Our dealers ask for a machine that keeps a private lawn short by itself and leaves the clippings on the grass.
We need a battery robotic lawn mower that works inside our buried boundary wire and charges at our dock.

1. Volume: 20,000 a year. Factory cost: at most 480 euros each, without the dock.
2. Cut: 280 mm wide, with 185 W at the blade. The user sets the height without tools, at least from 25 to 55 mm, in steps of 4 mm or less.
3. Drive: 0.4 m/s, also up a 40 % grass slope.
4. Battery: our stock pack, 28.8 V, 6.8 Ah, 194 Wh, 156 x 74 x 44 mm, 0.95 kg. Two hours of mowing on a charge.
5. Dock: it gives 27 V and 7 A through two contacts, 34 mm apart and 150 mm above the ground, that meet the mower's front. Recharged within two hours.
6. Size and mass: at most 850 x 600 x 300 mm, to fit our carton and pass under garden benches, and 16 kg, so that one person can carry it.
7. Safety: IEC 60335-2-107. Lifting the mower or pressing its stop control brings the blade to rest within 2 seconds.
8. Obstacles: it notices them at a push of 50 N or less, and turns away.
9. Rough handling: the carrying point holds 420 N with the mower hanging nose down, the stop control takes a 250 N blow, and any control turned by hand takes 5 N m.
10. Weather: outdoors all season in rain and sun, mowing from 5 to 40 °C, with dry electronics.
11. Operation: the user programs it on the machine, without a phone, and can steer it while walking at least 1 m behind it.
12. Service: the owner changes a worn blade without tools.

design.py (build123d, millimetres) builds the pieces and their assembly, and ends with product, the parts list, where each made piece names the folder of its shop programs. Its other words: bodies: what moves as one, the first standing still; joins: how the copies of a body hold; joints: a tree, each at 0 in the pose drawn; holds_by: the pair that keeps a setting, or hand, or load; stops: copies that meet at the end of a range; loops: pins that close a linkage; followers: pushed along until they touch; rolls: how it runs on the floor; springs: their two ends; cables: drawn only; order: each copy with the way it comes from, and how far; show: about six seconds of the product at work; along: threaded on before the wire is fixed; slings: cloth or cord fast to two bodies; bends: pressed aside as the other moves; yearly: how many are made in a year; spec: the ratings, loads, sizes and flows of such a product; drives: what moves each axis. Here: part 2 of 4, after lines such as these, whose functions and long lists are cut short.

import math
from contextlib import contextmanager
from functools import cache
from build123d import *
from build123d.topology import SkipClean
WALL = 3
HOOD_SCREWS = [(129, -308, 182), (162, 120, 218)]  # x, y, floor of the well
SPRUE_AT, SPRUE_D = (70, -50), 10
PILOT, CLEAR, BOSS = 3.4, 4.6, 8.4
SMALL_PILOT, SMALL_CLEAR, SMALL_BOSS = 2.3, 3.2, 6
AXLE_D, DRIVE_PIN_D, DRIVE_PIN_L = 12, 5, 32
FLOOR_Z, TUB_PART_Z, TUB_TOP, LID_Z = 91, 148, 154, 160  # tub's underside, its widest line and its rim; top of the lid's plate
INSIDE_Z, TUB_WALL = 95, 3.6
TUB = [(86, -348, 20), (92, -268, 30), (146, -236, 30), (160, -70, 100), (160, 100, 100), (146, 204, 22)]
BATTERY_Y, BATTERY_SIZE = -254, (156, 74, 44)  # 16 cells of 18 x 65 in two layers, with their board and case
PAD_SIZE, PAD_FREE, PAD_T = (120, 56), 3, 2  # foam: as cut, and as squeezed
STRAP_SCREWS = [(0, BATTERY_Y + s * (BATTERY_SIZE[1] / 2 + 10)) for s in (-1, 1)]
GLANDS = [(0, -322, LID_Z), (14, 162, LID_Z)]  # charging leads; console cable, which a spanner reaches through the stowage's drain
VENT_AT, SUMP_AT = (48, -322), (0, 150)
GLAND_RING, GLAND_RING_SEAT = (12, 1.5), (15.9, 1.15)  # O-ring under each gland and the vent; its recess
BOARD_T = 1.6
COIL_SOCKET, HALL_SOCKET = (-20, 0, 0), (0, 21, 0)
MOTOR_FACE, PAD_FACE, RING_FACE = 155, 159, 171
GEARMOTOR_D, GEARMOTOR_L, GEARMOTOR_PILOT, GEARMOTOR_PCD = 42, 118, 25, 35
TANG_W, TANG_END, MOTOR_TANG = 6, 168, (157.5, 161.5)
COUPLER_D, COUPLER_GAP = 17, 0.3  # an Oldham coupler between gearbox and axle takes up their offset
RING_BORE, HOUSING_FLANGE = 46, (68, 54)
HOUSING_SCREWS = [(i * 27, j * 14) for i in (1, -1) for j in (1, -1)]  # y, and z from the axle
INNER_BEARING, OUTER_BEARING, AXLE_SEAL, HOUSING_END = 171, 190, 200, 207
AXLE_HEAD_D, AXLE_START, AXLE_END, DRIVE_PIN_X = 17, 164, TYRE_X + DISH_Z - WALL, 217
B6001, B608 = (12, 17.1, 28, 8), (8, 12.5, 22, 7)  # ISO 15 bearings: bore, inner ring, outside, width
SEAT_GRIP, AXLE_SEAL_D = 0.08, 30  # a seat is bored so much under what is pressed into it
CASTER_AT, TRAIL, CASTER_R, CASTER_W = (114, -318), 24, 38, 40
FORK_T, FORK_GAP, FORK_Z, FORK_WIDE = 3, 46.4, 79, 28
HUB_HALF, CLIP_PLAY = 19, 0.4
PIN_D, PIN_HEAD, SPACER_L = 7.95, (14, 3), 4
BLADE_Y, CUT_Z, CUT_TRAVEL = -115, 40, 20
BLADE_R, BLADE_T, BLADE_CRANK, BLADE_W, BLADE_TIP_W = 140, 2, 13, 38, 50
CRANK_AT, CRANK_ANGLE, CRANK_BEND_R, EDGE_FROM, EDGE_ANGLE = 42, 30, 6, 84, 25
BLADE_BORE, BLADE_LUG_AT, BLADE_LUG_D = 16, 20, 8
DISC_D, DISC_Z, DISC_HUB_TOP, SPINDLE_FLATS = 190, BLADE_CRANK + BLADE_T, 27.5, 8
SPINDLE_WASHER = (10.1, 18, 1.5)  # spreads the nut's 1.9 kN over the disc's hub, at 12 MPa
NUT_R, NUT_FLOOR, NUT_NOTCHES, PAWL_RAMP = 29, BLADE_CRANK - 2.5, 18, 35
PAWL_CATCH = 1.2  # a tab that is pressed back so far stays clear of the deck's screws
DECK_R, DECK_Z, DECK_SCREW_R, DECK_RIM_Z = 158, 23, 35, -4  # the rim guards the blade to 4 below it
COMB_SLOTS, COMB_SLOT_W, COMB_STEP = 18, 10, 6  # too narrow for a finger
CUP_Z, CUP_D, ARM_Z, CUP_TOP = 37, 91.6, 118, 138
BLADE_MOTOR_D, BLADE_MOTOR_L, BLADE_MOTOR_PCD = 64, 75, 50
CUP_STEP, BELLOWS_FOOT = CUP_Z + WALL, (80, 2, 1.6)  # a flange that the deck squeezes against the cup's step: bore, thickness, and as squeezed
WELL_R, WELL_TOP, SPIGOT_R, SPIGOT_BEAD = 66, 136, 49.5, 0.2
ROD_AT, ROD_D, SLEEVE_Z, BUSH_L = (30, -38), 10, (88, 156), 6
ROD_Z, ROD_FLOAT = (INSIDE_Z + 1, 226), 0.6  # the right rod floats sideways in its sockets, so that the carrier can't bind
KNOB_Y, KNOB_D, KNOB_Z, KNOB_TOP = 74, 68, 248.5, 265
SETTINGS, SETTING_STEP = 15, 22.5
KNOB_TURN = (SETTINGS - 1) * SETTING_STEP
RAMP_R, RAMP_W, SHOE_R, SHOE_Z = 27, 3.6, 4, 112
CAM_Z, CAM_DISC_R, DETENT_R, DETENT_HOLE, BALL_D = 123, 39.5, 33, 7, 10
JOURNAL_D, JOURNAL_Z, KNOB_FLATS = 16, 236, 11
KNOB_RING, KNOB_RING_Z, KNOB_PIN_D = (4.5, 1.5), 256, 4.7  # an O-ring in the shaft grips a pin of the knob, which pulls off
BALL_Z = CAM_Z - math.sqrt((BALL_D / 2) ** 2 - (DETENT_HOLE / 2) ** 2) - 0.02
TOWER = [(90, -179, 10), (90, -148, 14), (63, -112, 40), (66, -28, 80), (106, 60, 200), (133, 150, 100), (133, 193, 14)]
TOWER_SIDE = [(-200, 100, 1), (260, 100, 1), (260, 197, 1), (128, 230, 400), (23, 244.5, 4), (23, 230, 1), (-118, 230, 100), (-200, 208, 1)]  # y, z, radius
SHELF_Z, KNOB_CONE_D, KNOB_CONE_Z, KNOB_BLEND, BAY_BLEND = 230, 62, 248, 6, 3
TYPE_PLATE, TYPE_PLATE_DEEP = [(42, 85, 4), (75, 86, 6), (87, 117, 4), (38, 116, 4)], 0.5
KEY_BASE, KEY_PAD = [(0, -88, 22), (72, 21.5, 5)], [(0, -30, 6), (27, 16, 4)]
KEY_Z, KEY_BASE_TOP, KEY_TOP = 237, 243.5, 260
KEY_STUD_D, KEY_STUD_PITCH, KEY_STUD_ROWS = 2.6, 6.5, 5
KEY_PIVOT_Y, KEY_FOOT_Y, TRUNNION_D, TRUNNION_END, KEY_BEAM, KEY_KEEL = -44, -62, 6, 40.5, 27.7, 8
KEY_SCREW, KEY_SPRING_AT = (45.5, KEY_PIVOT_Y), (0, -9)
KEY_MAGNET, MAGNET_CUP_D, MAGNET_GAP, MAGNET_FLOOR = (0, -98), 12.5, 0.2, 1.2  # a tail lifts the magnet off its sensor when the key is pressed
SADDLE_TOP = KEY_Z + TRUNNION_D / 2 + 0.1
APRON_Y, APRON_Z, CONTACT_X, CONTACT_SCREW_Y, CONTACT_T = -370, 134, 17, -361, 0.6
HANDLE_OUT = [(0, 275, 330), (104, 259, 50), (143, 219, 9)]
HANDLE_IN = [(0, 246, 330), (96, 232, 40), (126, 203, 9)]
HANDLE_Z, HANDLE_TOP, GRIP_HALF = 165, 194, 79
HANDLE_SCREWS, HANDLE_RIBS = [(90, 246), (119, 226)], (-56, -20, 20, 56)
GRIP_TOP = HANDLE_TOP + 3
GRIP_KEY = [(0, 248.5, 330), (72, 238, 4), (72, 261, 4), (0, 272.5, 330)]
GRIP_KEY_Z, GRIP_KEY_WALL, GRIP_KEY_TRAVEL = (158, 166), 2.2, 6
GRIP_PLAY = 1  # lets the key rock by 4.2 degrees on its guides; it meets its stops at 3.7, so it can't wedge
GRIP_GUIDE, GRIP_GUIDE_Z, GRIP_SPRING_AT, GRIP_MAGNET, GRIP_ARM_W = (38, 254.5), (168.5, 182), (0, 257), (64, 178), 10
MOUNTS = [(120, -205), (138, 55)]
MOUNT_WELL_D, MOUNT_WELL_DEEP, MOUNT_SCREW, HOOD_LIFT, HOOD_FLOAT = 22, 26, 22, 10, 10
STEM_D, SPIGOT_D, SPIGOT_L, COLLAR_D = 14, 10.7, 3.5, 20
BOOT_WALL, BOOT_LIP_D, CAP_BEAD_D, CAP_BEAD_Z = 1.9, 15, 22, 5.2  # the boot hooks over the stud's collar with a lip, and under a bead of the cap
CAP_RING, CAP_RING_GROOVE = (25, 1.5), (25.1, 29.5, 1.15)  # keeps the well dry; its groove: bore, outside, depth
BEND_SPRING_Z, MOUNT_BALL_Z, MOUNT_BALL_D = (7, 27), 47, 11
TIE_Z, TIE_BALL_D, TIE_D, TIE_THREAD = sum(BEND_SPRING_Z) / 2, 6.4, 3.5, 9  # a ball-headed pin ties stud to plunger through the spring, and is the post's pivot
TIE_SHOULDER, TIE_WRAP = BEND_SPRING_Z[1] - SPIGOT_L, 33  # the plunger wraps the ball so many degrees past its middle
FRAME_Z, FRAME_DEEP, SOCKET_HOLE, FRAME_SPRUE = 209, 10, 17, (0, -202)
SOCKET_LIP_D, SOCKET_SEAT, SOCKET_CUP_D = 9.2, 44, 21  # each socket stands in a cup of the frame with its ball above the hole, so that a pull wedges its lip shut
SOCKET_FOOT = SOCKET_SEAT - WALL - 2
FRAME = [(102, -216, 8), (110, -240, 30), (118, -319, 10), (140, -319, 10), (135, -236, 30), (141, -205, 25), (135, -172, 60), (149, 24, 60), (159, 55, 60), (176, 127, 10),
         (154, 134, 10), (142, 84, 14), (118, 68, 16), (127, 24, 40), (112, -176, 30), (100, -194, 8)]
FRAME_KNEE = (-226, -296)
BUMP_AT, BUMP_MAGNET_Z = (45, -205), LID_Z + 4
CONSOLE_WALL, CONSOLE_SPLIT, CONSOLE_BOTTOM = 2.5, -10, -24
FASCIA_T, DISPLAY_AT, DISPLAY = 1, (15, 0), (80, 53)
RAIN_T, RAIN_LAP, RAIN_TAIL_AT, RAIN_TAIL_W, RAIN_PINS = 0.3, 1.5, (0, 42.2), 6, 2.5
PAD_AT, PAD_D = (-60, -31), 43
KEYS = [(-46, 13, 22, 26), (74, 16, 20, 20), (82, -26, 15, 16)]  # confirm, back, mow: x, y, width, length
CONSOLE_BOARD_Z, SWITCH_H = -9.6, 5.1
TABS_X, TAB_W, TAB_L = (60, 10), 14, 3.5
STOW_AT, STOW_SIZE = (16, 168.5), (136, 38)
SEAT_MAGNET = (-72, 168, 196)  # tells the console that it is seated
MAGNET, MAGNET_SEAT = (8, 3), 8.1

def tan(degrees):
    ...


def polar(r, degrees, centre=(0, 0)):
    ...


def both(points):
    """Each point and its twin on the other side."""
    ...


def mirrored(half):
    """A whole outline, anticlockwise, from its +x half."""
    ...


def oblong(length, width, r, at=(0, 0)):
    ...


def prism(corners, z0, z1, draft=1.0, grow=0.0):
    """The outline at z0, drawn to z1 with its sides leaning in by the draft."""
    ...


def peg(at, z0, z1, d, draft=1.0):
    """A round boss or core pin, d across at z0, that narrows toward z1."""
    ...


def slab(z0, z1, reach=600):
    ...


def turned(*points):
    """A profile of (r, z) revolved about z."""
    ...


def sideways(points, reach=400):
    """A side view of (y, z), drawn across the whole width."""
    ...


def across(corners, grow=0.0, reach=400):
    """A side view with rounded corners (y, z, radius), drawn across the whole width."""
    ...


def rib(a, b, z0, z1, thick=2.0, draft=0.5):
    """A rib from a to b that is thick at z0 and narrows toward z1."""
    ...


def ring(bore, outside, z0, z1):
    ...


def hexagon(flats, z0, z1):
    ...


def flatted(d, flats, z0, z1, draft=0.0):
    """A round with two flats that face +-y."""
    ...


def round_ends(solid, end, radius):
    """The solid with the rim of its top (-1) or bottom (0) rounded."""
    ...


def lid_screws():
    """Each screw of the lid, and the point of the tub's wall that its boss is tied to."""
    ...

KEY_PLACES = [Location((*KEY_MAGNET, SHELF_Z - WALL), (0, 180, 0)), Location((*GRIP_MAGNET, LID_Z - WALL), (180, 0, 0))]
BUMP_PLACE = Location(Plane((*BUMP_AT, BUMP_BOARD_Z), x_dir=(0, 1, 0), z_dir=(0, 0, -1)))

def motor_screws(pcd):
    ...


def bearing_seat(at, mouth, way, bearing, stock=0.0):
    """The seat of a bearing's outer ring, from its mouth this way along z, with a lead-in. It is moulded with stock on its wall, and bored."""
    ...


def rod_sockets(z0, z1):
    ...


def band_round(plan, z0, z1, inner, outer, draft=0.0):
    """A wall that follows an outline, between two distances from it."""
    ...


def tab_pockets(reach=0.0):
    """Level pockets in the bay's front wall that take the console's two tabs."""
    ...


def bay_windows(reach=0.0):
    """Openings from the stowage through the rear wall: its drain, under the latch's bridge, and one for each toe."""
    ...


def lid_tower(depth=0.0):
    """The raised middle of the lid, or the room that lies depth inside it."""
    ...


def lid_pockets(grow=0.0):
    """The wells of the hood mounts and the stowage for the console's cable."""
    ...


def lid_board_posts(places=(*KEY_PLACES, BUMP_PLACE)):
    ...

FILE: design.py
def pin_blisters(grow=0.0):
    """Room in the lid for the socket pins of the two boards that lie against it."""
    spots = [(place * Location(HALL_SOCKET)).position for place in KEY_PLACES]
    return [prism(oblong(12, 5, 1.5, (p.X, p.Y)), p.Z + (1 if grow else -1), p.Z + 2.2 + grow, 3, grow) for p in spots]


def lid_top_holes():
    """Holes that the lid's outer half forms."""
    return [*[peg((x, y + s * MOUNT_SCREW), LID_Z + 1, LID_Z - 12, PILOT + 0.1, 0.5) for x, y in both(MOUNTS) for s in (1, -1)],
            *[peg(p, SADDLE_TOP + 1, SADDLE_TOP - 13, PILOT + 0.1, 0.5) for p in both([KEY_SCREW])], peg(KEY_SPRING_AT, KEY_TOP, SHELF_Z, 4.4, 0.5),
            rib((GRIP_MAGNET[0], STOW_AT[1] + STOW_SIZE[1] / 2 - 2), (GRIP_MAGNET[0], TOWER[-1][1] + 2), LID_Z, 200, GRIP_ARM_W + 4, -1),
            *[peg(p, LID_Z + 1, LID_Z - 10, SMALL_PILOT + 0.1, 0.5) for p in both([(CONTACT_X, CONTACT_SCREW_Y)])],
            peg((0, KNOB_Y), KNOB_CONE_Z + 1, KNOB_CONE_Z - 2.6, JOURNAL_D + 3.3, 0), peg(SEAT_MAGNET, SEAT_MAGNET[2] + 6, SEAT_MAGNET[2] - MAGNET[1], MAGNET_SEAT, 0)]


def lid_bottom_holes():
    return [peg((x, y), z - 1, z + 8.6, SMALL_PILOT + 0.1, 0.5) for x, y, z in lid_board_posts()] + pin_blisters()


def key_saddle(s):
    """Takes a trunnion of the stop key, which a washer holds down."""
    y, start, r = KEY_PIVOT_Y, TRUNNION_END - 6.5, TRUNNION_D / 2 + 0.1
    cheeks = rib((s * start, y), (s * KEY_SCREW[0], y), SADDLE_TOP, SHELF_Z - 1, 2 * r + 4, -1).fuse(peg((s * KEY_SCREW[0], y), SADDLE_TOP, SHELF_Z - 1, BOSS + 0.4, -1))
    return cheeks.cut(*[rib((s * a, y), (s * (TRUNNION_END + 0.25), y), z, SADDLE_TOP + 1, w, -0.5) for a, z, w in ((start - 1, KEY_Z - r, 2 * r), (start + 2.2, SHELF_Z, 2 * r - 0.2))])


def make_lid():
    plan, under_z, knob, mouth = mirrored(TUB), LID_Z - WALL, (0, KNOB_Y), CUT_Z + CUT_TRAVEL + SLEEVE_Z[1] + 1.2
    with BuildPart() as lid:
        add(prism(plan, under_z, LID_Z, 3, grow=3))
        add([peg(p, under_z, LID_Z, 13, 3) for p, _ in lid_screws()] + [prism(oblong(84, 26, 6, (0, APRON_Y + 13)), under_z, LID_Z, 0)])
        add(lid_tower())
        add(lid_tower(WALL).cut(*lid_pockets(WALL)[-1:]), mode=Mode.SUBTRACT)
        # Underneath: the seal's groove, the wells, bosses and sockets
        below = [band_round(plan, under_z, TUB_PART_Z + 2, a, a + 2, 1) for a in (0.6, -TUB_WALL - 2.6)] + lid_pockets(2.5)[:-1]
        below += [rib((-36, APRON_Y + 1.5), (36, APRON_Y + 1.5), under_z, APRON_Z, WALL, 0.6)]
        below += [peg((x, y + s * MOUNT_SCREW), under_z + 1, LID_Z - 14, BOSS) for x, y in both(MOUNTS) for s in (1, -1)]
        below += [peg(p, under_z + 1, LID_Z - 12, SMALL_BOSS + 0.4) for p in both([(CONTACT_X, CONTACT_SCREW_Y)])]
        below += [peg((x, y), z + 8, z, SMALL_BOSS + 0.3) for x, y, z in lid_board_posts([BUMP_PLACE])] + [peg(SEAT_MAGNET, SEAT_MAGNET[2] - 0.5, SEAT_MAGNET[2] - 5.5, 12.5)]
        below += [peg(p, SHELF_Z - 1, mouth, ROD_D + 5.5) for p in both([ROD_AT])]
        below += [peg(p, SHELF_Z - 1, SADDLE_TOP - 15, BOSS + 0.4) for p in both([KEY_SCREW])]
        below += [peg(knob, KNOB_CONE_Z - 1, JOURNAL_Z, JOURNAL_D + 7)]
        below += [rib((x - TAB_W / 2 - 2, 123.5), (x + TAB_W / 2 + 2, 123.5), 229, 216.5, 2.4, 0.6) for x in TABS_X]
        # On top: the knob's pointer; under the stop key, its saddles and its spring's peg
        above = [rib((-KNOB_D / 2, KNOB_Y), (-KNOB_D / 2 - 13, KNOB_Y), 236, 238.8, 2.6, 8), key_saddle(1), key_saddle(-1), peg(KEY_SPRING_AT, SHELF_Z - 1, SHELF_Z + 6, 7.8, 3)]
        add(below + above)
        holes = [peg(p, under_z - 1, LID_Z + 1, CLEAR, 0) for p, _ in lid_screws()]
        holes += [peg(p, mouth - 0.1, mouth + 1.4, ROD_D + 2.8, 45) for p in both([ROD_AT])]  # lead the rods in
        holes += rod_sockets(210, ROD_Z[1] + 0.5) + [peg(knob, JOURNAL_Z - 1, KNOB_CONE_Z, JOURNAL_D + 0.45, 0.5)]
        holes += [prism(TYPE_PLATE, 225, 245, -3).cut(across(TOWER_SIDE, -TYPE_PLATE_DEEP))]
        holes += [peg((x, y), z - deep, z + 1, d, 0) for x, y, z in (*GLANDS, (*VENT_AT, LID_Z)) for d, deep in ((12.2, WALL + 1), GLAND_RING_SEAT)]
        add(holes + lid_top_holes() + lid_pockets() + tab_pockets() + bay_windows(), mode=Mode.SUBTRACT)
        # The bosses of the two keys' boards
        add([peg((x, y), z + 1, z + 10.6, SMALL_BOSS + 0.3) for x, y, z in lid_board_posts(KEY_PLACES)] + pin_blisters(2.5))
        add(lid_bottom_holes(), mode=Mode.SUBTRACT)
    return lid.part


def handle_body(depth=0.0):
    """The carrying bow with its thicker grip, or the channel inside it."""
    bow = [*mirrored(HANDLE_OUT)[2::-1], *mirrored(HANDLE_OUT)[:2:-1], *mirrored(HANDLE_IN)[3:], *mirrored(HANDLE_IN)[:3]]
    foot = HANDLE_Z - depth
    with BuildPart() as body:
        add(round_ends(prism(bow, foot, HANDLE_TOP - depth, 2, grow=-depth), -1, 7 - depth))
        add(round_ends(prism(bow, foot, GRIP_TOP - depth, 2, grow=1.5 - depth), -1, 7 - depth) & rib((0, 200), (0, 300), foot, 210, 2 * (GRIP_HALF - depth), 2))
    return body.part


def grip_arm_notch():
    x = GRIP_MAGNET[0]
    return rib((x, 225), (x, GRIP_KEY[1][1] + 4), HANDLE_Z - 1, GRIP_KEY_Z[1] + GRIP_KEY_TRAVEL + 1, GRIP_ARM_W + 3, 3)


def make_handle():
    roof = GRIP_TOP - WALL
    with BuildPart() as handle:
        add(handle_body())
        add([handle_body(WALL), grip_arm_notch()], mode=Mode.SUBTRACT)
        # Bosses, the grip key's guides and spring peg, and the ribs that stop it
        add([peg(p, HANDLE_TOP - 1.5, HANDLE_Z, BOSS + 0.6, 0.6) for p in both(HANDLE_SCREWS)])
        add([peg(p, GRIP_GUIDE_Z[0], roof + 1, BOSS, -0.5) for p in both([GRIP_GUIDE])] + [peg(GRIP_SPRING_AT, roof + 1, roof - 4, 7.8, 3)])
        add([rib((x, 225), (x, 280), GRIP_TOP, GRIP_KEY_Z[1] + GRIP_KEY_TRAVEL, 2.3) & handle_body(WALL / 2) for x in HANDLE_RIBS])
        add([peg(p, HANDLE_Z - 1, HANDLE_TOP - 4, PILOT + 0.1, 0.5) for p in both(HANDLE_SCREWS)], mode=Mode.SUBTRACT)
        add([peg(p, GRIP_GUIDE_Z[0] - 1, roof - 1, PILOT + 0.1, 0.5) for p in both([GRIP_GUIDE])] + [peg(GRIP_SPRING_AT, roof - 5, roof, 4.6, 3)], mode=Mode.SUBTRACT)
    return handle.part


def magnet_cup(at, ground, top):
    """A cup that holds a magnet captive just over the lid, and the pocket in it."""
    floor = ground + MAGNET_GAP
    return peg(at, top, floor, MAGNET_CUP_D), peg(at, floor + MAGNET_FLOOR, top + 4, MAGNET_SEAT, -0.5)


def grip_key_body(depth=0.0):
    """The key's trough with its arm, or the room that lies depth inside them."""
    (low, high), (x, y) = GRIP_KEY_Z, GRIP_MAGNET
    trough = round_ends(prism(mirrored(GRIP_KEY), high + depth, low + depth, 2, grow=-depth), 0, 3.4 - depth)
    return trough.fuse(rib((x, y + 3 + 2 * depth), (x, GRIP_KEY[1][1] + 8), high + depth, LID_Z + 0.8 + depth, GRIP_ARM_W - 2 * depth, 2))


def grip_screw_wells():
    return [peg(p, GRIP_GUIDE_Z[0], GRIP_KEY_Z[0] - 1, 12.6, -1) for p in both([GRIP_GUIDE])]


GRIP_SPRING_Z = GRIP_TOP - WALL - (KEY_TOP - 2.2 - SHELF_Z)  # the stop key's spring serves here too


def make_grip_key():
    (low, high), (seat, top), wall = GRIP_KEY_Z, GRIP_GUIDE_Z, GRIP_KEY_WALL
    cup, pocket = magnet_cup(GRIP_MAGNET, LID_Z, high)
    with BuildPart() as key:
        add(grip_key_body())
        add(grip_key_body(wall), mode=Mode.SUBTRACT)
        add([cup, peg(GRIP_SPRING_AT, GRIP_SPRING_Z, low + 1, 10.4, -1), peg(GRIP_SPRING_AT, GRIP_SPRING_Z - 1, GRIP_SPRING_Z + 4, 7.9, 3)])
        add([part for p in both([GRIP_GUIDE]) for part in (peg(p, seat + wall, low + 1, 15.6, -0.5), peg(p, top, seat, BOSS + 5, -0.5))])
        add([pocket, peg(GRIP_SPRING_AT, low + wall, GRIP_SPRING_Z + 5, 4.8, -0.5), *grip_screw_wells()], mode=Mode.SUBTRACT)
        add([peg(p, seat - 1, top + 1, BOSS + GRIP_PLAY, -0.5) for p in both([GRIP_GUIDE])], mode=Mode.SUBTRACT)
    return key.part


def key_body(depth=0.0):
    with BuildPart() as body:
        add(prism(mirrored(KEY_BASE), KEY_Z - depth, KEY_BASE_TOP - depth, 3, grow=-depth))
        add(round_ends(prism(mirrored(KEY_PAD), KEY_TOP - depth, KEY_BASE_TOP - 3, -12, grow=-depth), -1, 3 - depth))
    return body.part


def make_stop_key():
    roof, rear = KEY_TOP - 2.2, KEY_BASE[1][1]
    cup, pocket = magnet_cup(KEY_MAGNET, SHELF_Z, KEY_Z)
    studs = [((k - row / 2) * KEY_STUD_PITCH, KEY_PAD[1][1] - (KEY_STUD_ROWS - row) * KEY_STUD_PITCH) for row in range(KEY_STUD_ROWS) for k in range(row + 1)]
    with BuildPart() as key:
        add(key_body())
        add([peg(p, KEY_TOP - 0.2, KEY_TOP + 0.5, KEY_STUD_D, 25) for p in studs])
        add([cup, peg(KEY_MAGNET, KEY_Z, KEY_Z + 2.5, MAGNET_CUP_D, 3), rib(KEY_MAGNET, (0, KEY_FOOT_Y), KEY_Z, KEY_Z + 2.5, 10, 3)])
        with Locations((0, KEY_PIVOT_Y, KEY_Z)):  # trunnions, their beam, foot and spring peg
            Cylinder(TRUNNION_D / 2, 2 * TRUNNION_END, rotation=(0, 90, 0))
        add([key_body(2.2), prism(mirrored(KEY_BASE), KEY_Z - 2.2, SHELF_Z, -3, grow=-2.2)], mode=Mode.SUBTRACT)
        add([rib((-KEY_KEEL - 1.2, KEY_FOOT_Y), (KEY_KEEL + 1.2, KEY_FOOT_Y), KEY_BASE_TOP - 1, SHELF_Z, 2, 0.6), peg(KEY_SPRING_AT, roof + 1, roof - 4, 7.8, 3)])
        add(rib((-KEY_BEAM, KEY_PIVOT_Y), (KEY_BEAM, KEY_PIVOT_Y), KEY_BASE_TOP - 1, KEY_Z - TRUNNION_D / 2 + 0.5, 2.8))
        # Two keels land on the shelf, and take a fist's blow off the trunnions
        keel = sideways([(KEY_FOOT_Y, SHELF_Z + 0.5), (KEY_PIVOT_Y, SHELF_Z + 0.5), (rear, KEY_Z + 0.2), (rear, KEY_TOP), (KEY_FOOT_Y, KEY_TOP)]) & key_body(1.1).fuse(slab(SHELF_Z, KEY_Z))
        add([keel & rib((x, KEY_FOOT_Y), (x, rear - 1), KEY_TOP, SHELF_Z, 2.2) for x in (KEY_KEEL, -KEY_KEEL)])
        add([peg(KEY_SPRING_AT, roof - 5, roof, 4.6, 3), pocket], mode=Mode.SUBTRACT)
    return key.part


def make_battery_strap():
    reach = STRAP_SCREWS[1][1] - BATTERY_Y
    with BuildPart() as strap:
        add(prism(oblong(30, 2 * reach + 14, 6), 0, 7, 2))
        add(prism(oblong(25, 2 * reach + 9, 3.5), 7.1, WALL, 2), mode=Mode.SUBTRACT)
        add([peg((0, s * reach), -1, 4, CLEAR, 0) for s in (1, -1)], mode=Mode.SUBTRACT)
    return strap.part


def make_battery_pad():
    with BuildPart() as pad:
        with BuildSketch():
            RectangleRounded(*PAD_SIZE, 5)
        extrude(amount=PAD_FREE)
    return pad.part


CONTACT_W, CONTACT_BACK, CONTACT_DROP, CONTACT_BEND_R = 22, 4.5, 21, 1.2


def make_charging_contact():
    """About its screw hole, underside at z = 0."""
    t, r, face = CONTACT_T, CONTACT_BEND_R, APRON_Y - CONTACT_SCREW_Y - CONTACT_BEND_R
    with BuildPart() as contact:
        with BuildSketch(Plane.YZ):
            with BuildLine():
                FilletPolyline((CONTACT_BACK, 0), (face, 0), (face, -CONTACT_DROP), radius=r)
                Line((face, -CONTACT_DROP), (face - t, -CONTACT_DROP))
                FilletPolyline((face - t, -CONTACT_DROP), (face - t, t), (CONTACT_BACK, t), radius=r + t)
                Line((CONTACT_BACK, t), (CONTACT_BACK, 0))
            make_face()
        extrude(amount=CONTACT_W / 2, both=True)
        add(peg((0, 0), -1, 1, SMALL_CLEAR, 0), mode=Mode.SUBTRACT)
    return contact.part


# ======== Wheel drives, along z from the mower's middle

def make_axle_housing(stock=0.0):
    bore, width, flange, seal = B6001[2] - SEAT_GRIP, B6001[3], RING_FACE + WALL, AXLE_SEAL_D / 2
    seat = bore / 2 - stock
    with BuildPart() as housing:
        add(prism(oblong(*HOUSING_FLANGE, 9), RING_FACE, flange, 2))
        add(turned((0, RING_FACE - 6), (RING_BORE / 2 - 0.4, RING_FACE - 6), (RING_BORE / 2 - 0.05, RING_FACE - 5), (RING_BORE / 2, RING_FACE), (17.9, RING_FACE), (17.2, HOUSING_END), (0, HOUSING_END)))
        for k in range(6):
            gusset = Solid.make_loft([Wire.make_polygon([(15.5, -t, z), (r, -t, z), (r, t, z), (15.5, t, z)]) for z, r, t in ((flange - 1, 26, 1.3), (OUTER_BEARING - 3, 18.2, 1.1))], ruled=True)
            add(gusset.rotate(Axis.Z, 60 * k))
        add(turned((0, RING_FACE - 7), (20.6, RING_FACE - 7), (20.4, RING_FACE), (0, RING_FACE)), mode=Mode.SUBTRACT)
        add(turned((0, INNER_BEARING), (bore / 2 + 0.5, INNER_BEARING), (seat, INNER_BEARING + 0.5 + stock), (seat, INNER_BEARING + width), (bore / 2 - 1.2, INNER_BEARING + width),
                   (bore / 2 - 1, OUTER_BEARING), (seat, OUTER_BEARING), (seat, OUTER_BEARING + width - 1 - stock * 5), (seal - 0.5, AXLE_SEAL), (seal - 0.11, AXLE_SEAL),
                   (seal, HOUSING_END - 0.8), (seal + 0.4, HOUSING_END), (0, HOUSING_END)), mode=Mode.SUBTRACT)
        add([peg(p, RING_FACE - 1, flange + 1, CLEAR, 0) for p in HOUSING_SCREWS], mode=Mode.SUBTRACT)
    return housing.part


CIRCLIP_GROOVE = (11.5, 1.1)  # DIN 471, 12 x 1
AXLE_THREAD, AXLE_DRILL, AXLE_CENTRE, AXLE_LEAD = 10, (4.2, 13.5), 5.8, (0.8, 2)


def make_axle():
    r, head, clip = AXLE_D / 2, AXLE_HEAD_D / 2, OUTER_BEARING + B6001[3]
    groove, wide = CIRCLIP_GROOVE
    tap_r, tap_deep = AXLE_DRILL[0] / 2, AXLE_END - AXLE_DRILL[1]
    with BuildPart() as axle:
        add(turned((0, AXLE_START), (head - 0.5, AXLE_START), (head, AXLE_START + 0.5), (head, INNER_BEARING), (groove / 2, INNER_BEARING), (groove / 2, INNER_BEARING + wide),
                   (r, INNER_BEARING + wide), (r, clip), (groove / 2, clip), (groove / 2, clip + wide), (r, clip + wide), (r, AXLE_END - AXLE_LEAD[1]), (r - AXLE_LEAD[0], AXLE_END),
                   (AXLE_CENTRE / 2, AXLE_END), (2.5, AXLE_END - (AXLE_CENTRE / 2 - 2.5) / tan(30)), (2.5, AXLE_END - AXLE_THREAD), (tap_r, AXLE_END - AXLE_THREAD), (tap_r, tap_deep), (0, tap_deep - tap_r / tan(70))))
        add(rib((0, -head - 1), (0, head + 1), AXLE_START - 1, TANG_END + 0.5, TANG_W + 0.1, 0), mode=Mode.SUBTRACT)
        with Locations((0, 0, DRIVE_PIN_X)):
            Cylinder(DRIVE_PIN_D / 2, 2 * AXLE_D, rotation=(0, 90, 0), mode=Mode.SUBTRACT)
    return axle.part


def make_gearmotor():
    r, back = GEARMOTOR_D / 2, MOTOR_FACE - GEARMOTOR_L
    with BuildPart() as case:
        add(turned((0, back), (r - 3, back), (r - 2, back + 10), (r, back + 10), (r, back + 64), (r - 1, back + 64), (r - 1, back + 67), (r, back + 67), (r, MOTOR_FACE),
                   (GEARMOTOR_PILOT / 2, MOTOR_FACE), (GEARMOTOR_PILOT / 2, MOTOR_FACE + 2), (6.03, MOTOR_FACE + 2), (6.03, MOTOR_FACE - 22), (0, MOTOR_FACE - 22)))
        add([peg(p, MOTOR_FACE - 9, MOTOR_FACE, 4, 0) for p in motor_screws(GEARMOTOR_PCD)], mode=Mode.SUBTRACT)
    return case.part


def make_gearmotor_shaft():
    with BuildPart() as shaft:
        add(peg((0, 0), MOTOR_FACE - 21.9, MOTOR_TANG[0], 12, 0))
        add(flatted(12, TANG_W, *MOTOR_TANG))
    return shaft.part


COUPLER_Z = (MOTOR_TANG[0] + COUPLER_GAP, MOTOR_TANG[1] + COUPLER_GAP, AXLE_START - COUPLER_GAP, TANG_END + 0.5 - COUPLER_GAP)  # foot, floor of the slot, root and end of the tang
COUPLER_SLOT, COUPLER_TANG = TANG_W + 0.15, TANG_W - 0.05


def make_drive_coupler():
    """Slides one way on the gearbox's tang, and the other way in the axle's slot."""
    foot, floor, root, end = COUPLER_Z
    with BuildPart() as coupler:
        add(peg((0, 0), foot, end, COUPLER_D, 0))
        add(rib((-COUPLER_D, 0), (COUPLER_D, 0), foot - 1, floor, COUPLER_SLOT, 0), mode=Mode.SUBTRACT)
        add([rib((x, -COUPLER_D), (x, COUPLER_D), root, end + 1, COUPLER_D, 0) for x in (s * (COUPLER_TANG + COUPLER_D) / 2 for s in (1, -1))], mode=Mode.SUBTRACT)
    return coupler.part


# ======== Casters

def make_caster_half(stock=0.0):
    """One of the two halves that are welded to a hollow wheel; the seam is at z = 0."""
    r, side, face, seat = CASTER_R, CASTER_W / 2, HUB_HALF, (B608[2] - SEAT_GRIP) / 2
    with BuildPart() as half:
        with BuildSketch(Plane.XZ):
            with BuildLine():
                FilletPolyline((r, 0), (r - 1.2, side), (22, side), radius=11)
                Polyline((22, side), (20, face), (seat - 1.6, face), (seat - 1.4, face - B608[3]), (seat - 1.2, 0), (seat + 1.8, 0), (seat + 2.6, face - WALL), (22, side - WALL))
                FilletPolyline((22, side - WALL), (r - 4.1, side - WALL), (r - WALL, 0), radius=8)
                Line((r - WALL, 0), (r, 0))
            make_face()
        revolve(axis=Axis.Z)
        add(bearing_seat((0, 0), face, -1, B608, stock), mode=Mode.SUBTRACT)
        add(ring(2 * r - 6, 2 * r - 3.4, -2, 0) & rib((0, 1), (0, 50), -3, 1, 100, 0))  # a tongue on one side and a rebate on the other locate the halves
        add(ring(2 * r - 8, 2 * r - 3.3, 0, 2.2) & rib((0, 0), (0, -50), -1, 3, 100, 0), mode=Mode.SUBTRACT)
    return half.part


FORK_BEND_R, FORK_EYE, FORK_HOLE = 3, 11, 8.1


def make_caster_fork():
    """About the stem, with the floor at z = 0."""
    half, top = FORK_GAP / 2, FORK_Z + FORK_T
    with BuildPart() as fork:
        with BuildSketch(Plane.XZ):
            RectangleRounded(2 * (half + FORK_T), 2 * top, FORK_BEND_R + FORK_T)
            RectangleRounded(2 * half, 2 * FORK_Z, FORK_BEND_R, mode=Mode.SUBTRACT)
        extrude(amount=60, both=True)
        add(across(fork_leg() + [(FORK_WIDE / 2, top + 5, 0.3), (-FORK_WIDE / 2, top + 5, 0.3)]), mode=Mode.INTERSECT)
        add(peg((0, 0), FORK_Z - 1, top + 1, FORK_HOLE, 0), mode=Mode.SUBTRACT)
        with Locations((0, TRAIL, CASTER_R)):
            Cylinder(FORK_HOLE / 2, 3 * half, rotation=(0, 90, 0), mode=Mode.SUBTRACT)
    return fork.part


def fork_leg():
    """Side view of a leg: y, z, corner radius."""
    w, knee = FORK_WIDE / 2, FORK_Z - 12
    return [(-w, knee - 6, 10), (TRAIL - 9, CASTER_R - FORK_EYE, 10), (TRAIL + FORK_EYE + 9, CASTER_R - FORK_EYE, 8), (w, knee, 8)]


STEM_GRIP, WHEEL_PIN_GRIP = TUB_PART_Z - FORK_Z + CLIP_PLAY, FORK_GAP + 2 * FORK_T + CLIP_PLAY
CLIP_GROOVE = (7, 0.95)  # DIN 6799, size 7


def pin_profile(grip):
    """A headed pin before its groove is rolled: head below z = 0."""
    r, (head, thick), end = PIN_D / 2, PIN_HEAD, grip + 4
    return [(0, -thick), (head / 2 - 0.5, -thick), (head / 2, 0.5 - thick), (head / 2, 0), (r, 0), (r, end - 0.6), (r - 0.6, end), (0, end)]


def clip_pin(grip):
    with BuildPart() as pin:
        add(turned(*pin_profile(grip)))
        add(ring(CLIP_GROOVE[0], PIN_D + 1, grip, grip + CLIP_GROOVE[1]), mode=Mode.SUBTRACT)
    return pin.part


def make_caster_stem():
    return clip_pin(STEM_GRIP)


def make_caster_axle():
    return clip_pin(WHEEL_PIN_GRIP)


# ======== Mowing unit, about the blade's axis with the cutting plane at z = 0

def deck_screws():
    return [polar(DECK_SCREW_R, 90 * k) for k in range(4)]


def rod_places():
    return [(x, y - BLADE_Y) for x, y in both([ROD_AT])]


BUSH_SEAT = ROD_D + 2  # 12 H7, reamed through each sleeve in one pass; a bush is sold over that, and closes to 10.06


def make_carrier(cored=False):
    (rod_x, rod_y), _ = rod_places()
    shoe, r, floor, plate = KNOB_Y - RAMP_R - BLADE_Y, CUP_D / 2, CUP_Z + WALL, ARM_Z + WALL
    low, high = SLEEVE_Z
    with BuildPart() as carrier:
        add(turned((0, CUP_Z), (BELLOWS_FOOT[0] / 2 - 0.1, CUP_Z), (BELLOWS_FOOT[0] / 2, CUP_STEP), (r - 1.35, CUP_STEP), (r, ARM_Z), (r - 0.35, CUP_TOP), (0, CUP_TOP)))
        add(prism(mirrored([(41, 15, 2), (40, rod_y + 4, 10), (SHOE_R, shoe - 14, 10), (SHOE_R, shoe + 4, 0.5)]), ARM_Z, plate, 1))
        add([peg(p, ARM_Z, end, 18.6, 0.6) for p in rod_places() for end in (low, high)])
        add([rib((0, 40), (0, shoe + 3.9), plate - 1, CUP_TOP - 2, 3.2), rib((-rod_x, rod_y), (rod_x, rod_y), plate - 1, CUP_TOP, 2.6)])
        add([rib((s * rod_x, rod_y), end, plate - 1, CUP_TOP - 1, 2.8) for s in (1, -1) for end in ((s * 35, 26), (s * 1.5, shoe - 22))])
        with BuildSketch(Plane.XZ.offset(-shoe)):  # the shoe that rides on the ramp
            with Locations((0, SHOE_Z + SHOE_R)):
                Circle(SHOE_R - 0.05)
                Rectangle(2 * SHOE_R - 0.1, ARM_Z - SHOE_Z - SHOE_R + 0.5, align=(Align.CENTER, Align.MIN))
        extrude(amount=2.2, both=True)
        add([peg((0, 0), CUP_Z + 1, CUP_Z - 7, 28), *[peg(p, CUP_Z + 1, DECK_Z + WALL, BOSS) for p in deck_screws()]])
        add([peg((0, 0), CUP_TOP + 1, CUP_STEP + WALL, 2 * r - 5.6), peg((0, 0), CUP_STEP + WALL, floor, BELLOWS_FOOT[0] - 2 * WALL, 3)], mode=Mode.SUBTRACT)
        add([peg((0, 0), CUP_Z - 8, floor + 1, 22, 0), *[peg(p, CUP_Z - 1, floor + 1, 4.5, 0) for p in motor_screws(BLADE_MOTOR_PCD)],
             *[peg(p, DECK_Z, CUP_Z + 0.5, PILOT + 0.1, 0.5) for p in deck_screws()]], mode=Mode.SUBTRACT)
        add([peg(p, ARM_Z, end, BUSH_SEAT - 1, -0.5) if cored else peg(p, ARM_Z, end, BUSH_SEAT, 0) for p in rod_places() for end in (low - 1, high + 1)], mode=Mode.SUBTRACT)
    return carrier.part


def make_blade_motor():
    r, face = BLADE_MOTOR_D / 2, CUP_Z + WALL
    top = face + BLADE_MOTOR_L
    with BuildPart() as case:
        add(turned((6.03, face - 2), (10.95, face - 2), (10.95, face), (r, face), (r, face + 12), (r - 1, face + 12), (r - 1, top - 16), (r, top - 16), (r, top - 6), (r - 3, top - 4),
                   (14, top - 4), (13, top), (0, top), (0, top - 6), (6.03, top - 6), (6.03, top - 16), (15.3, top - 16), (15.3, face + 12), (6.03, face + 12)))
        add([peg(p, face, face + 9, 4, 0) for p in motor_screws(BLADE_MOTOR_PCD)], mode=Mode.SUBTRACT)
    return case.part


SPINDLE_THREAD, SPINDLE_SHOULDER = (2.5, BLADE_CRANK + 1), DISC_HUB_TOP + SPINDLE_WASHER[2]


def make_blade_rotor():
    face = CUP_Z + WALL
    top = face + BLADE_MOTOR_L
    with BuildPart() as rotor:
        add(turned((0, SPINDLE_SHOULDER), (5.7, SPINDLE_SHOULDER), (6, SPINDLE_SHOULDER + 0.8), (6, face + 12.1), (15, face + 12.1), (15, top - 16.1), (6, top - 16.1), (6, top - 7), (0, top - 7)))
        add([flatted(10, SPINDLE_FLATS, SPINDLE_THREAD[1], SPINDLE_SHOULDER), peg((0, 0), *SPINDLE_THREAD, 8, 0)])
    return rotor.part


def deck_dish(depth=0.0):
    return round_ends(peg((0, 0), DECK_RIM_Z - depth, DECK_Z + WALL - depth, 2 * (DECK_R - depth), 2), -1, 7 - depth)


def comb_slots():
    return [rib((DECK_R - 8, 0), (DECK_R + 4, 0), DECK_RIM_Z - 1, DECK_Z - 5, COMB_SLOT_W, 3).rotate(Axis.Z, COMB_STEP * (k - (COMB_SLOTS - 1) / 2) - 90) for k in range(COMB_SLOTS)]

def make_deck():
    top, bore = DECK_Z + WALL, BELLOWS_FOOT[0] / 2
    with BuildPart() as deck:
        add(deck_dish())
        add([rib((48, 0), (DECK_R - 12, 0), top - 1, top + 4).rotate(Axis.Z, 15 + 30 * k) for k in range(12)] + [peg((0, 0), top - 1, top + 4, 2 * 110).cut(peg((0, 0), top - 2, top + 5, 2 * 108, -1))])
        add([deck_dish(WALL), *comb_slots()], mode=Mode.SUBTRACT)
        add(turned((bore + 0.85, top - 1), (bore + 3.55, top - 1), (bore + 3.3, CUP_STEP - BELLOWS_FOOT[2]), (bore + 1.1, CUP_STEP - BELLOWS_FOOT[2])))
        add([rib((104, 0), (DECK_R - 4, 0), DECK_Z + 1, DECK_Z - 4).rotate(Axis.Z, -96 + 12 * k) for k in range(-3, 5)])
        add([peg((0, 0), DECK_Z - 1, top + 1, 42, 0), *[peg(p, DECK_Z - 1, top + 1, CLEAR, 0) for p in deck_screws()]], mode=Mode.SUBTRACT)
    return deck.part


def make_driver_disc():
    r, top = DISC_D / 2, DISC_Z + 2.8
    with BuildPart() as disc:
        add(turned((0, BLADE_CRANK + 0.2), (BLADE_BORE / 2 - 0.5, BLADE_CRANK + 0.2), (BLADE_BORE / 2 - 0.1, BLADE_CRANK + 0.7), (BLADE_BORE / 2 - 0.1, DISC_Z), (r, DISC_Z), (r - 0.2, top + 3), (r - 2.2, top + 3),
                   (r - 2.4, top), (18.2, top), (18, CUP_Z - 4), (16.2, CUP_Z - 4), (16, top), (8.7, top), (8.5, DISC_HUB_TOP), (0, DISC_HUB_TOP)))
        add([peg((s * BLADE_LUG_AT, 0), DISC_Z + 1, BLADE_CRANK + 0.2, BLADE_LUG_D - 0.1, 2) for s in (1, -1)])
        add([peg((s * BLADE_LUG_AT, 0), BLADE_CRANK, DISC_Z, 4, 2) for s in (1, -1)], mode=Mode.SUBTRACT)
        for turn in (0, 180):  # two spring tabs with pawls: the nut clicks past their ramps as it is tightened, and they are pressed back to undo it
            slots = [rib((-7, y), (36, y), DISC_Z - 1, top + 1, 2, 0) for y in (NUT_R - 5, NUT_R + 7)] + [rib((-6, NUT_R - 6), (-6, NUT_R + 8), DISC_Z - 1, top + 1, 2, 0)]
            add([slot.rotate(Axis.Z, turn) for slot in slots], mode=Mode.SUBTRACT)
            tip = BLADE_CRANK - PAWL_CATCH
            ramp = Solid.extrude(Face(Wire.make_polygon([(-1.2, 0, tip), (3, 0, tip + 4.2 * tan(PAWL_RAMP)), (3, 0, tip - 1), (-1.2, 0, tip - 1)])), (0, 2 * NUT_R, 0))
            add(peg((0, NUT_R + 0.5), DISC_Z + 1, tip, 4.6, 2).cut(ramp).rotate(Axis.Z, turn))
        add(flatted(10.1, SPINDLE_FLATS + 0.1, BLADE_CRANK, DISC_HUB_TOP + 1), mode=Mode.SUBTRACT)
    return disc.part


def blade_plan():
    """One end of the blade as seen from above: x, y, corner radius."""
    end, w, tip = math.sqrt(BLADE_R ** 2 - (BLADE_TIP_W / 2 - 2) ** 2), BLADE_W / 2, BLADE_TIP_W / 2
    return [(EDGE_FROM - 6, -w, 3), (EDGE_FROM, -tip, 2), (end, -tip, 2), (BLADE_R + 0.8, 0, 100), (end, tip, 2), (EDGE_FROM, tip, 2), (EDGE_FROM - 6, w, 3)]


BLADE_LAND = 0.3


def make_blade():
    t, run = BLADE_T, BLADE_CRANK / tan(CRANK_ANGLE)
    mid = [(BLADE_R + 5, t / 2), (CRANK_AT + run, t / 2), (CRANK_AT, BLADE_CRANK + t / 2)]
    with BuildPart() as blade:
        with BuildSketch(Plane.XZ):
            with BuildLine():
                FilletPolyline(*mirrored(mid), radius=CRANK_BEND_R + t / 2)
            trace(line_width=t)
        extrude(amount=BLADE_TIP_W, both=True)
        add(prism(blade_plan() + [(-x, -y, r) for x, y, r in blade_plan()], -1, 20, 0), mode=Mode.INTERSECT)
        add([peg((x, 0), 0, 20, d, 0) for x, d in both([(0, BLADE_BORE), (BLADE_LUG_AT, BLADE_LUG_D)])], mode=Mode.SUBTRACT)
        for s in (1, -1):  # both edges of both tips are ground
            edge, back = s * (BLADE_TIP_W / 2 + 1), s * (BLADE_TIP_W / 2 - 4)
            bevel = sideways([(edge, BLADE_LAND - tan(EDGE_ANGLE)), (edge, 4), (back, BLADE_LAND + 4 * tan(EDGE_ANGLE))])
            add(bevel, mode=Mode.SUBTRACT)
    return blade.part


M8_FLATS, M8_HIGH = 13, 6.8


def make_blade_clamp():
    """A hand nut, moulded round a steel one."""
    seat, low = NUT_FLOOR - M8_HIGH, NUT_FLOOR - M8_HIGH - 1.5
    with BuildPart() as nut:
        add(peg((0, 0), BLADE_CRANK, NUT_FLOOR, 2 * NUT_R, 2))
        add([peg(polar(NUT_R + 0.5, 90 + 360 * k / NUT_NOTCHES), NUT_FLOOR - 1, BLADE_CRANK + 1, 5.6, 0) for k in range(NUT_NOTCHES)], mode=Mode.SUBTRACT)
        add([peg((0, 0), NUT_FLOOR + 1, low, 20.4), *[rib((8, 0), (NUT_R - 4, 0), NUT_FLOOR + 1, low, WALL, 2).rotate(Axis.Z, 30 + 60 * k) for k in range(6)]])
        add([hexagon(M8_FLATS, seat, NUT_FLOOR), peg((0, 0), low - 1, BLADE_CRANK + 1, 9, 0)], mode=Mode.SUBTRACT)
    return nut.part


def folded(start, end, r_in, r_out, folds, wall):
    """A bellows between two collars (inner radius, from z, to z): its inner line, and its section."""
    z0, z1 = start[2], end[1]
    pleats = [(r_out if k % 2 else r_in, z0 + (z1 - z0) * k / (2 * folds)) for k in range(1, 2 * folds)]
    inner = [(start[0], start[1]), (start[0], z0), *pleats, (end[0], z1), (end[0], end[2])]
    return inner, [*inner, *[(r + wall, z) for r, z in reversed(inner)]]


BELLOWS_WALL, GARTER_D = 2.2, 3
BELLOWS_COLLARS = (CUP_D / 2 - 1.55, CUP_STEP, CUP_STEP + 5), (SPIGOT_R - 0.2, WELL_TOP - WALL - 8 - CUT_Z, WELL_TOP - WALL - CUT_Z)


def bellows_lines():
    return folded(*BELLOWS_COLLARS, 49.5, 59, 4, BELLOWS_WALL)


def make_garter():
    """Clamps the upper collar of the bellows."""
    r, z0, z1 = BELLOWS_COLLARS[1]
    with BuildPart() as spring:
        with Locations((0, 0, (z0 + z1) / 2)):
            Torus(r + BELLOWS_WALL + GARTER_D / 2 - 0.3, GARTER_D / 2)
    return spring.part


def make_bellows():
    (cup, *_), (r, z0, z1) = BELLOWS_COLLARS
    with BuildPart() as bellows:
        add(turned(*bellows_lines()[1]))
        add([ring(2 * r + 2, 2 * (r + BELLOWS_WALL + 2), (z0 + z1 + s * GARTER_D) / 2, (z0 + z1 + s * (GARTER_D + 3)) / 2) for s in (1, -1)])  # two lips keep the garter on
        add(ring(BELLOWS_FOOT[0], 2 * (cup + BELLOWS_WALL), CUP_STEP - BELLOWS_FOOT[1], CUP_STEP))
    return bellows.part


# ======== Height adjuster, about the knob's axis

RAMP_RISE = 2 * CUT_TRAVEL / KNOB_TURN  # mm a degree
RAMP_MARGIN = math.degrees(math.asin((SHOE_R + 0.05) / (RAMP_R - RAMP_W / 2)))


def make_height_cam():
    """A helical ramp on a detent disc, and the shaft up to the knob."""
    inner, outer, disc = RAMP_R - RAMP_W / 2, RAMP_R + RAMP_W / 2, CAM_Z + WALL
    middle = CUT_Z + SHOE_Z + SHOE_R - (SHOE_R - 0.05) * math.hypot(1, math.degrees(RAMP_RISE) / (inner + 0.25))
    half, top = KNOB_TURN / 2 + RAMP_MARGIN, CUT_Z + CUT_TRAVEL + SHOE_Z + 8
    with BuildPart() as cam:
        add(turned((inner, disc - 1), (outer, disc - 1), (outer - 0.55, top), (inner + 0.55, top)))
        turns = [half * (k / 12 - 1) for k in range(25)]
        above = [Wire.make_polygon([(*polar(r, -90 - a), middle + RAMP_RISE * a + up) for r, up in ((inner - 1, 0), (outer + 1, 0), (outer + 1, 60), (inner - 1, 60))]) for a in turns]
        add(Solid.make_loft(above), mode=Mode.SUBTRACT)
        foot = middle - RAMP_RISE * half - 0.2
        add(rib((inner - 2, -1.4), (outer + 2, -1.4), top + 1, foot, 4, 0.6).rotate(Axis.Z, half - 90), mode=Mode.SUBTRACT)  # draft on the low stop
        add(turned((7, CAM_Z), (CAM_DISC_R, CAM_Z), (CAM_DISC_R - 0.1, disc), (10.3, disc), (9.2, JOURNAL_Z - 0.3), (JOURNAL_D / 2 + 0.11, JOURNAL_Z - 0.3), (JOURNAL_D / 2, KNOB_Z - 0.8),
                   (JOURNAL_D / 2 - 0.5, KNOB_Z), (0, KNOB_Z), (0, KNOB_Z - WALL), (4.9, KNOB_Z - WALL), (5.7, JOURNAL_Z - 4), (6.9, CAM_Z + 9)))
        add(flatted(JOURNAL_D - 2, KNOB_FLATS, KNOB_Z - 1, KNOB_TOP - WALL, 0.5))
        add([peg((0, 0), KNOB_TOP, KNOB_RING_Z - KNOB_RING[1] / 2, KNOB_PIN_D + 1.6 * KNOB_RING[1], 0), peg((0, 0), KNOB_TOP, KNOB_Z, KNOB_PIN_D + 1.1, 0.5)], mode=Mode.SUBTRACT)
        add([peg(polar(DETENT_R, 90 + SETTING_STEP * k), CAM_Z - 1, disc + 1, DETENT_HOLE, 0) for k in range(-(SETTINGS // 2), SETTINGS // 2 + 1)], mode=Mode.SUBTRACT)
    return cam.part


def make_knob():
    r, roof, marks = KNOB_D / 2, KNOB_TOP - WALL, SETTINGS // 2 + 1
    with BuildPart() as knob:
        add(round_ends(peg((0, 0), KNOB_Z, KNOB_TOP, KNOB_D, 3), -1, 2.5))
        add([peg(polar(r + 3, 360 * (k + 0.5) / marks), KNOB_Z - 1, KNOB_TOP + 1, 8.4, -4) for k in range(marks)], mode=Mode.SUBTRACT)
        add(peg((0, 0), KNOB_Z - 1, roof, KNOB_D - 7, 3), mode=Mode.SUBTRACT)
        ticks = [rib((21, 0), (r - 2, 0), KNOB_TOP + 1, KNOB_TOP - 0.7, 2, 5).rotate(Axis.Z, 360 * (k + 0.5) / marks) for k in range(marks)]
        add([*ticks, *[ring(d, d + 3, KNOB_TOP - 0.6, KNOB_TOP + 1) for d in (24, 34)]], mode=Mode.SUBTRACT)
        add([peg((0, 0), roof + 1, KNOB_Z, JOURNAL_D + 4.4), *[rib((9, 0), (r - 3.2, 0), roof + 1, KNOB_Z + 3, 1.6).rotate(Axis.Z, 90 * k) for k in range(4)]])
        add(flatted(JOURNAL_D - 1.8, KNOB_FLATS + 0.2, KNOB_Z - 1, roof, 0.5), mode=Mode.SUBTRACT)
        add(turned((0, roof + 1), (KNOB_PIN_D / 2 + 0.06, roof + 1), (KNOB_PIN_D / 2 - 0.03, KNOB_RING_Z - 3), (1.6, KNOB_RING_Z - 5), (0, KNOB_RING_Z - 5)))
    return knob.part


# ======== Hood mounts, from the top of the lid's plate

PLUNGER_FLANGE = WALL - MOUNT_WELL_DEEP


def make_plunger():
    foot, r, seat, ball = -MOUNT_WELL_DEEP, MOUNT_WELL_D / 2 - 0.25, BEND_SPRING_Z[0], TIE_BALL_D / 2 + 0.05
    lip = polar(ball, TIE_WRAP, (0, TIE_Z))
    with BuildPart() as plunger:
        with BuildSketch(Plane.XZ):
            with BuildLine():
                Polyline((ball, TIE_Z), (3.7, foot + MAGNET[1]), (MAGNET_SEAT / 2, foot + MAGNET[1]), (MAGNET_SEAT / 2, foot), (r, foot), (r - 0.1, PLUNGER_FLANGE), (STEM_D / 2 + 0.28, PLUNGER_FLANGE),
                         (STEM_D / 2, seat), (SPIGOT_D / 2, seat), (SPIGOT_D / 2 - 0.05, seat + SPIGOT_L), (4.4, TIE_Z + 2.6), (lip[0] + 0.6, TIE_Z + 2.6), lip)
                RadiusArc(lip, (ball, TIE_Z), ball)
            make_face()
        revolve(axis=Axis.Z)
    return plunger.part


def tie_profile(thread_d=3):
    """The tie pin, from the flat of its ball to the tip of its thread."""
    r, end = TIE_BALL_D / 2, TIE_SHOULDER + TIE_THREAD
    neck = math.degrees(math.acos(TIE_D / TIE_BALL_D))
    ball = [polar(r, -39 + (neck + 39) * k / 12, (0, TIE_Z)) for k in range(13)]
    return [(0, ball[0][1]), *ball, (TIE_D / 2, TIE_SHOULDER), (thread_d / 2, TIE_SHOULDER), (thread_d / 2, end), (0, end)]


TIE_SOCKET = (2.5, 2.2)  # across flats, deep


def make_tie_pin():
    axis, flat, *ball, neck, shoulder, root, tip, end = tie_profile()
    with BuildPart() as tie:
        with BuildSketch(Plane.XZ):
            with BuildLine():
                Polyline(neck, shoulder, root, tip, end, axis, flat)
                ThreePointArc(flat, ball[5], neck)
            make_face()
        revolve(axis=Axis.Z)
        add(hexagon(TIE_SOCKET[0], flat[1], flat[1] + TIE_SOCKET[1]), mode=Mode.SUBTRACT)
    return tie.part


def make_mount_cap():
    bore, stop, top = STEM_D / 2 + 0.25, PLUNGER_FLANGE + HOOD_LIFT, BEND_SPRING_Z[0] - 0.5
    with BuildPart() as cap:
        add(prism(oblong(34, 2 * MOUNT_SCREW + 12, 10), 0, WALL, 2))
        add(turned((0, stop), (bore + 1.22, stop), (bore + 1.35, 0), (COLLAR_D / 2, 0), (COLLAR_D / 2, CAP_BEAD_Z),
                   (CAP_BEAD_D / 2, CAP_BEAD_Z), (CAP_BEAD_D / 2, CAP_BEAD_Z + 0.5), (COLLAR_D / 2 + 0.3, top), (0, top)))
        add([peg((0, 0), top, stop, 2 * bore, -0.5), ring(*CAP_RING_GROOVE[:2], -1, CAP_RING_GROOVE[2]), *[peg((0, s * MOUNT_SCREW), -1, 4, CLEAR, 0) for s in (1, -1)]], mode=Mode.SUBTRACT)
    return cap.part


STUD_TAPPED, STUD_DRILLED, STUD_CORE = TIE_THREAD + 1.5, TIE_THREAD + 3, (2.5, MOUNT_BALL_Z + 2)  # M3; the cored hole's diameter and end


def make_ball_stud(tapped=True):
    seat, r, ball = BEND_SPRING_Z[1], SPIGOT_D / 2, MOUNT_BALL_D / 2
    neck = MOUNT_BALL_Z - math.sqrt(ball ** 2 - 3.2 ** 2)
    with BuildPart() as stud:
        with BuildSketch(Plane.XZ):
            with BuildLine():
                Polyline((0, MOUNT_BALL_Z + ball), (0, TIE_SHOULDER), (r - 0.8, TIE_SHOULDER), (r, TIE_SHOULDER + 1.2), (r, seat), (COLLAR_D / 2, seat), (COLLAR_D / 2, seat + 3.5), (4.8, seat + 3.6), (3.2, neck))
                RadiusArc((3.2, neck), (ball, MOUNT_BALL_Z), -ball)
                RadiusArc((ball, MOUNT_BALL_Z), (0, MOUNT_BALL_Z + ball), -ball)
            make_face()
        revolve(axis=Axis.Z)
        add(peg((0, 0), TIE_SHOULDER - 1, STUD_CORE[1], STUD_CORE[0], 0.6), mode=Mode.SUBTRACT)
        if tapped:
            add([peg((0, 0), TIE_SHOULDER - 1, TIE_SHOULDER + deep, d, 0) for d, deep in ((3, STUD_TAPPED), (STUD_CORE[0], STUD_DRILLED))], mode=Mode.SUBTRACT)
    return stud.part


def socket_room():
    ball, lip = MOUNT_BALL_D / 2 + 0.05, SOCKET_LIP_D / 2
    neck = MOUNT_BALL_Z - math.sqrt(ball ** 2 - lip ** 2)
    with BuildPart() as room:
        with BuildSketch(Plane.XZ):
            with BuildLine():
                Polyline((0, MOUNT_BALL_Z + ball), (0, SOCKET_FOOT), (lip + (neck - SOCKET_FOOT) * tan(30), SOCKET_FOOT), (lip, neck))
                RadiusArc((lip, neck), (0, MOUNT_BALL_Z + ball), -ball)
            make_face()
        revolve(axis=Axis.Z)
    return room.part


def make_ball_socket():
    seat, r, top = SOCKET_SEAT, SOCKET_HOLE / 2, MOUNT_BALL_Z + 8
    with BuildPart() as socket:
        add(turned((0, SOCKET_FOOT), (r + 3, SOCKET_FOOT), (r + 3, seat - WALL), (r, seat - WALL), (r, seat), (r + 0.8, seat), (r + 0.8, seat + 1), (r - 0.5, top - 4.5), (5, top), (0, top + 0.2)))
        add(socket_room(), mode=Mode.SUBTRACT)
    return socket.part


def boot_lines():
    r, seat = COLLAR_D / 2 - 0.5, BEND_SPRING_Z[1]
    return folded((CAP_BEAD_D / 2, CAP_BEAD_Z, BEND_SPRING_Z[0]), (r, seat - 0.5, seat + 3.6), r, r + 4.5, 4, BOOT_WALL)


def make_boot():
    inner, section = boot_lines()
    r, top = inner[-1]
    with BuildPart() as boot:
        add(turned(*section))
        add([ring(2 * r, CAP_BEAD_D + 2 * BOOT_WALL, WALL, CAP_BEAD_Z), ring(BOOT_LIP_D, 2 * (r + BOOT_WALL), top, top + BOOT_WALL)])  # foot and lip
    return boot.part


def frame_below(depth=0.0):
    """What lies more than depth below the frame's top, which drops toward the nose."""
    (knee, foot), front = FRAME_KNEE, HOOD_SCREWS[0][2] - WALL
    return sideways([(-400, 100), (200, 100), (200, FRAME_Z - depth), (knee + depth / 5, FRAME_Z - depth), (foot + depth / 5, front - depth), (-400, front - depth)])


def frame_room():
    return prism(mirrored(FRAME), 160, 215, 0.6, grow=-2.6) & frame_below(WALL)


def frame_pilots():
    return [peg((x, y), z - 2, z - 24, PILOT + 0.1, 0.5) for x, y, z in both(HOOD_SCREWS)]


def socket_cups(wall=0.0):
    """The hollows that the ball sockets stand in, or these with a wall round them."""
    return [peg(p, LID_Z + SOCKET_SEAT - wall, FRAME_Z + (-1 if wall else 1), SOCKET_CUP_D + 1.6 * wall, -1) for p in both(MOUNTS)]


def make_hood_frame():
    magnet = BUMP_MAGNET_Z
    with BuildPart() as frame:
        add(prism(mirrored(FRAME), 160, 215, 0.6) & frame_below())
        add([frame_room(), frame_below(FRAME_DEEP)], mode=Mode.SUBTRACT)
        tops = [(x, y, z - WALL, min(z - WALL - 1, FRAME_Z - 1)) for x, y, z in both(HOOD_SCREWS)]
        add([peg((x, y), root, end, BOSS + 1.6) for x, y, top, root in tops for end in (top, top - 15)] + [peg(BUMP_AT, FRAME_Z - 1, magnet, 12.8, 0.6)] + socket_cups(WALL))
        add([*frame_pilots(), *socket_cups(), *[peg(p, LID_Z + SOCKET_FOOT, FRAME_Z, SOCKET_HOLE, 0) for p in both(MOUNTS)],
             peg(BUMP_AT, magnet - 1, magnet + MAGNET[1], MAGNET_SEAT, 0), peg(BUMP_AT, magnet, FRAME_Z - WALL, 7, 0.5), peg(FRAME_SPRUE, FRAME_Z - 4, FRAME_Z + 1, SPRUE_D, 0)], mode=Mode.SUBTRACT)
    return frame.part


# Coil springs: wire, outside, fitted length, free length, active coils
LIFT_SPRING = (1.1, 19.8, -PLUNGER_FLANGE, 35, 4)  # 6 N; 11 N lifted
BEND_SPRING = (2.5, 16, BEND_SPRING_Z[1] - BEND_SPRING_Z[0], 20.6, 3.5)  # the four centre the hood with 8.6 N a mm; the steepest slope shifts it 1 mm, a bump trips at 4
KEY_SPRING = (0.8, 10, KEY_TOP - 2.2 - SHELF_Z, 39.5, 9)  # 6 N
DETENT_SPRING = (1.0, 9.2, BALL_Z - 3.55 - INSIDE_Z, 26.5, 6)  # 15 N, which holds the cam with 0.48 N m against the mowing unit's 0.15


def coil(wire, outside, fitted, *_):
    with BuildPart() as spring:
        add(ring(outside - 2 * wire, outside, 0, fitted))
    return spring.part


def make_lift_spring():
    return coil(*LIFT_SPRING)


def make_bend_spring():
    return coil(*BEND_SPRING)


def make_key_spring():
    return coil(*KEY_SPRING)


def make_detent_spring():
    return coil(*DETENT_SPRING)


# ======== Console, with its face at z = 0

CONSOLE_BOARD_TOP = CONSOLE_BOARD_Z + BOARD_T
DISPLAY_LAP = 2  # the fascia is bonded to the display's glass over this width
MAT_Z, RAIN_Z = (-CONSOLE_WALL - 1.2, -CONSOLE_WALL), 0.2 - FASCIA_T - RAIN_T


def key_shapes(z0, z1, grow, draft=0.0):
    return [peg(PAD_AT, z0, z1, PAD_D + 2 * grow, draft), *[prism(oblong(w, l, 4.5, (x, y)), z0, z1, draft, grow) for x, y, w, l in KEYS]]


def switch_places():
    return [*[polar(14, 90 * k, PAD_AT) for k in range(4)], *[key[:2] for key in KEYS]]
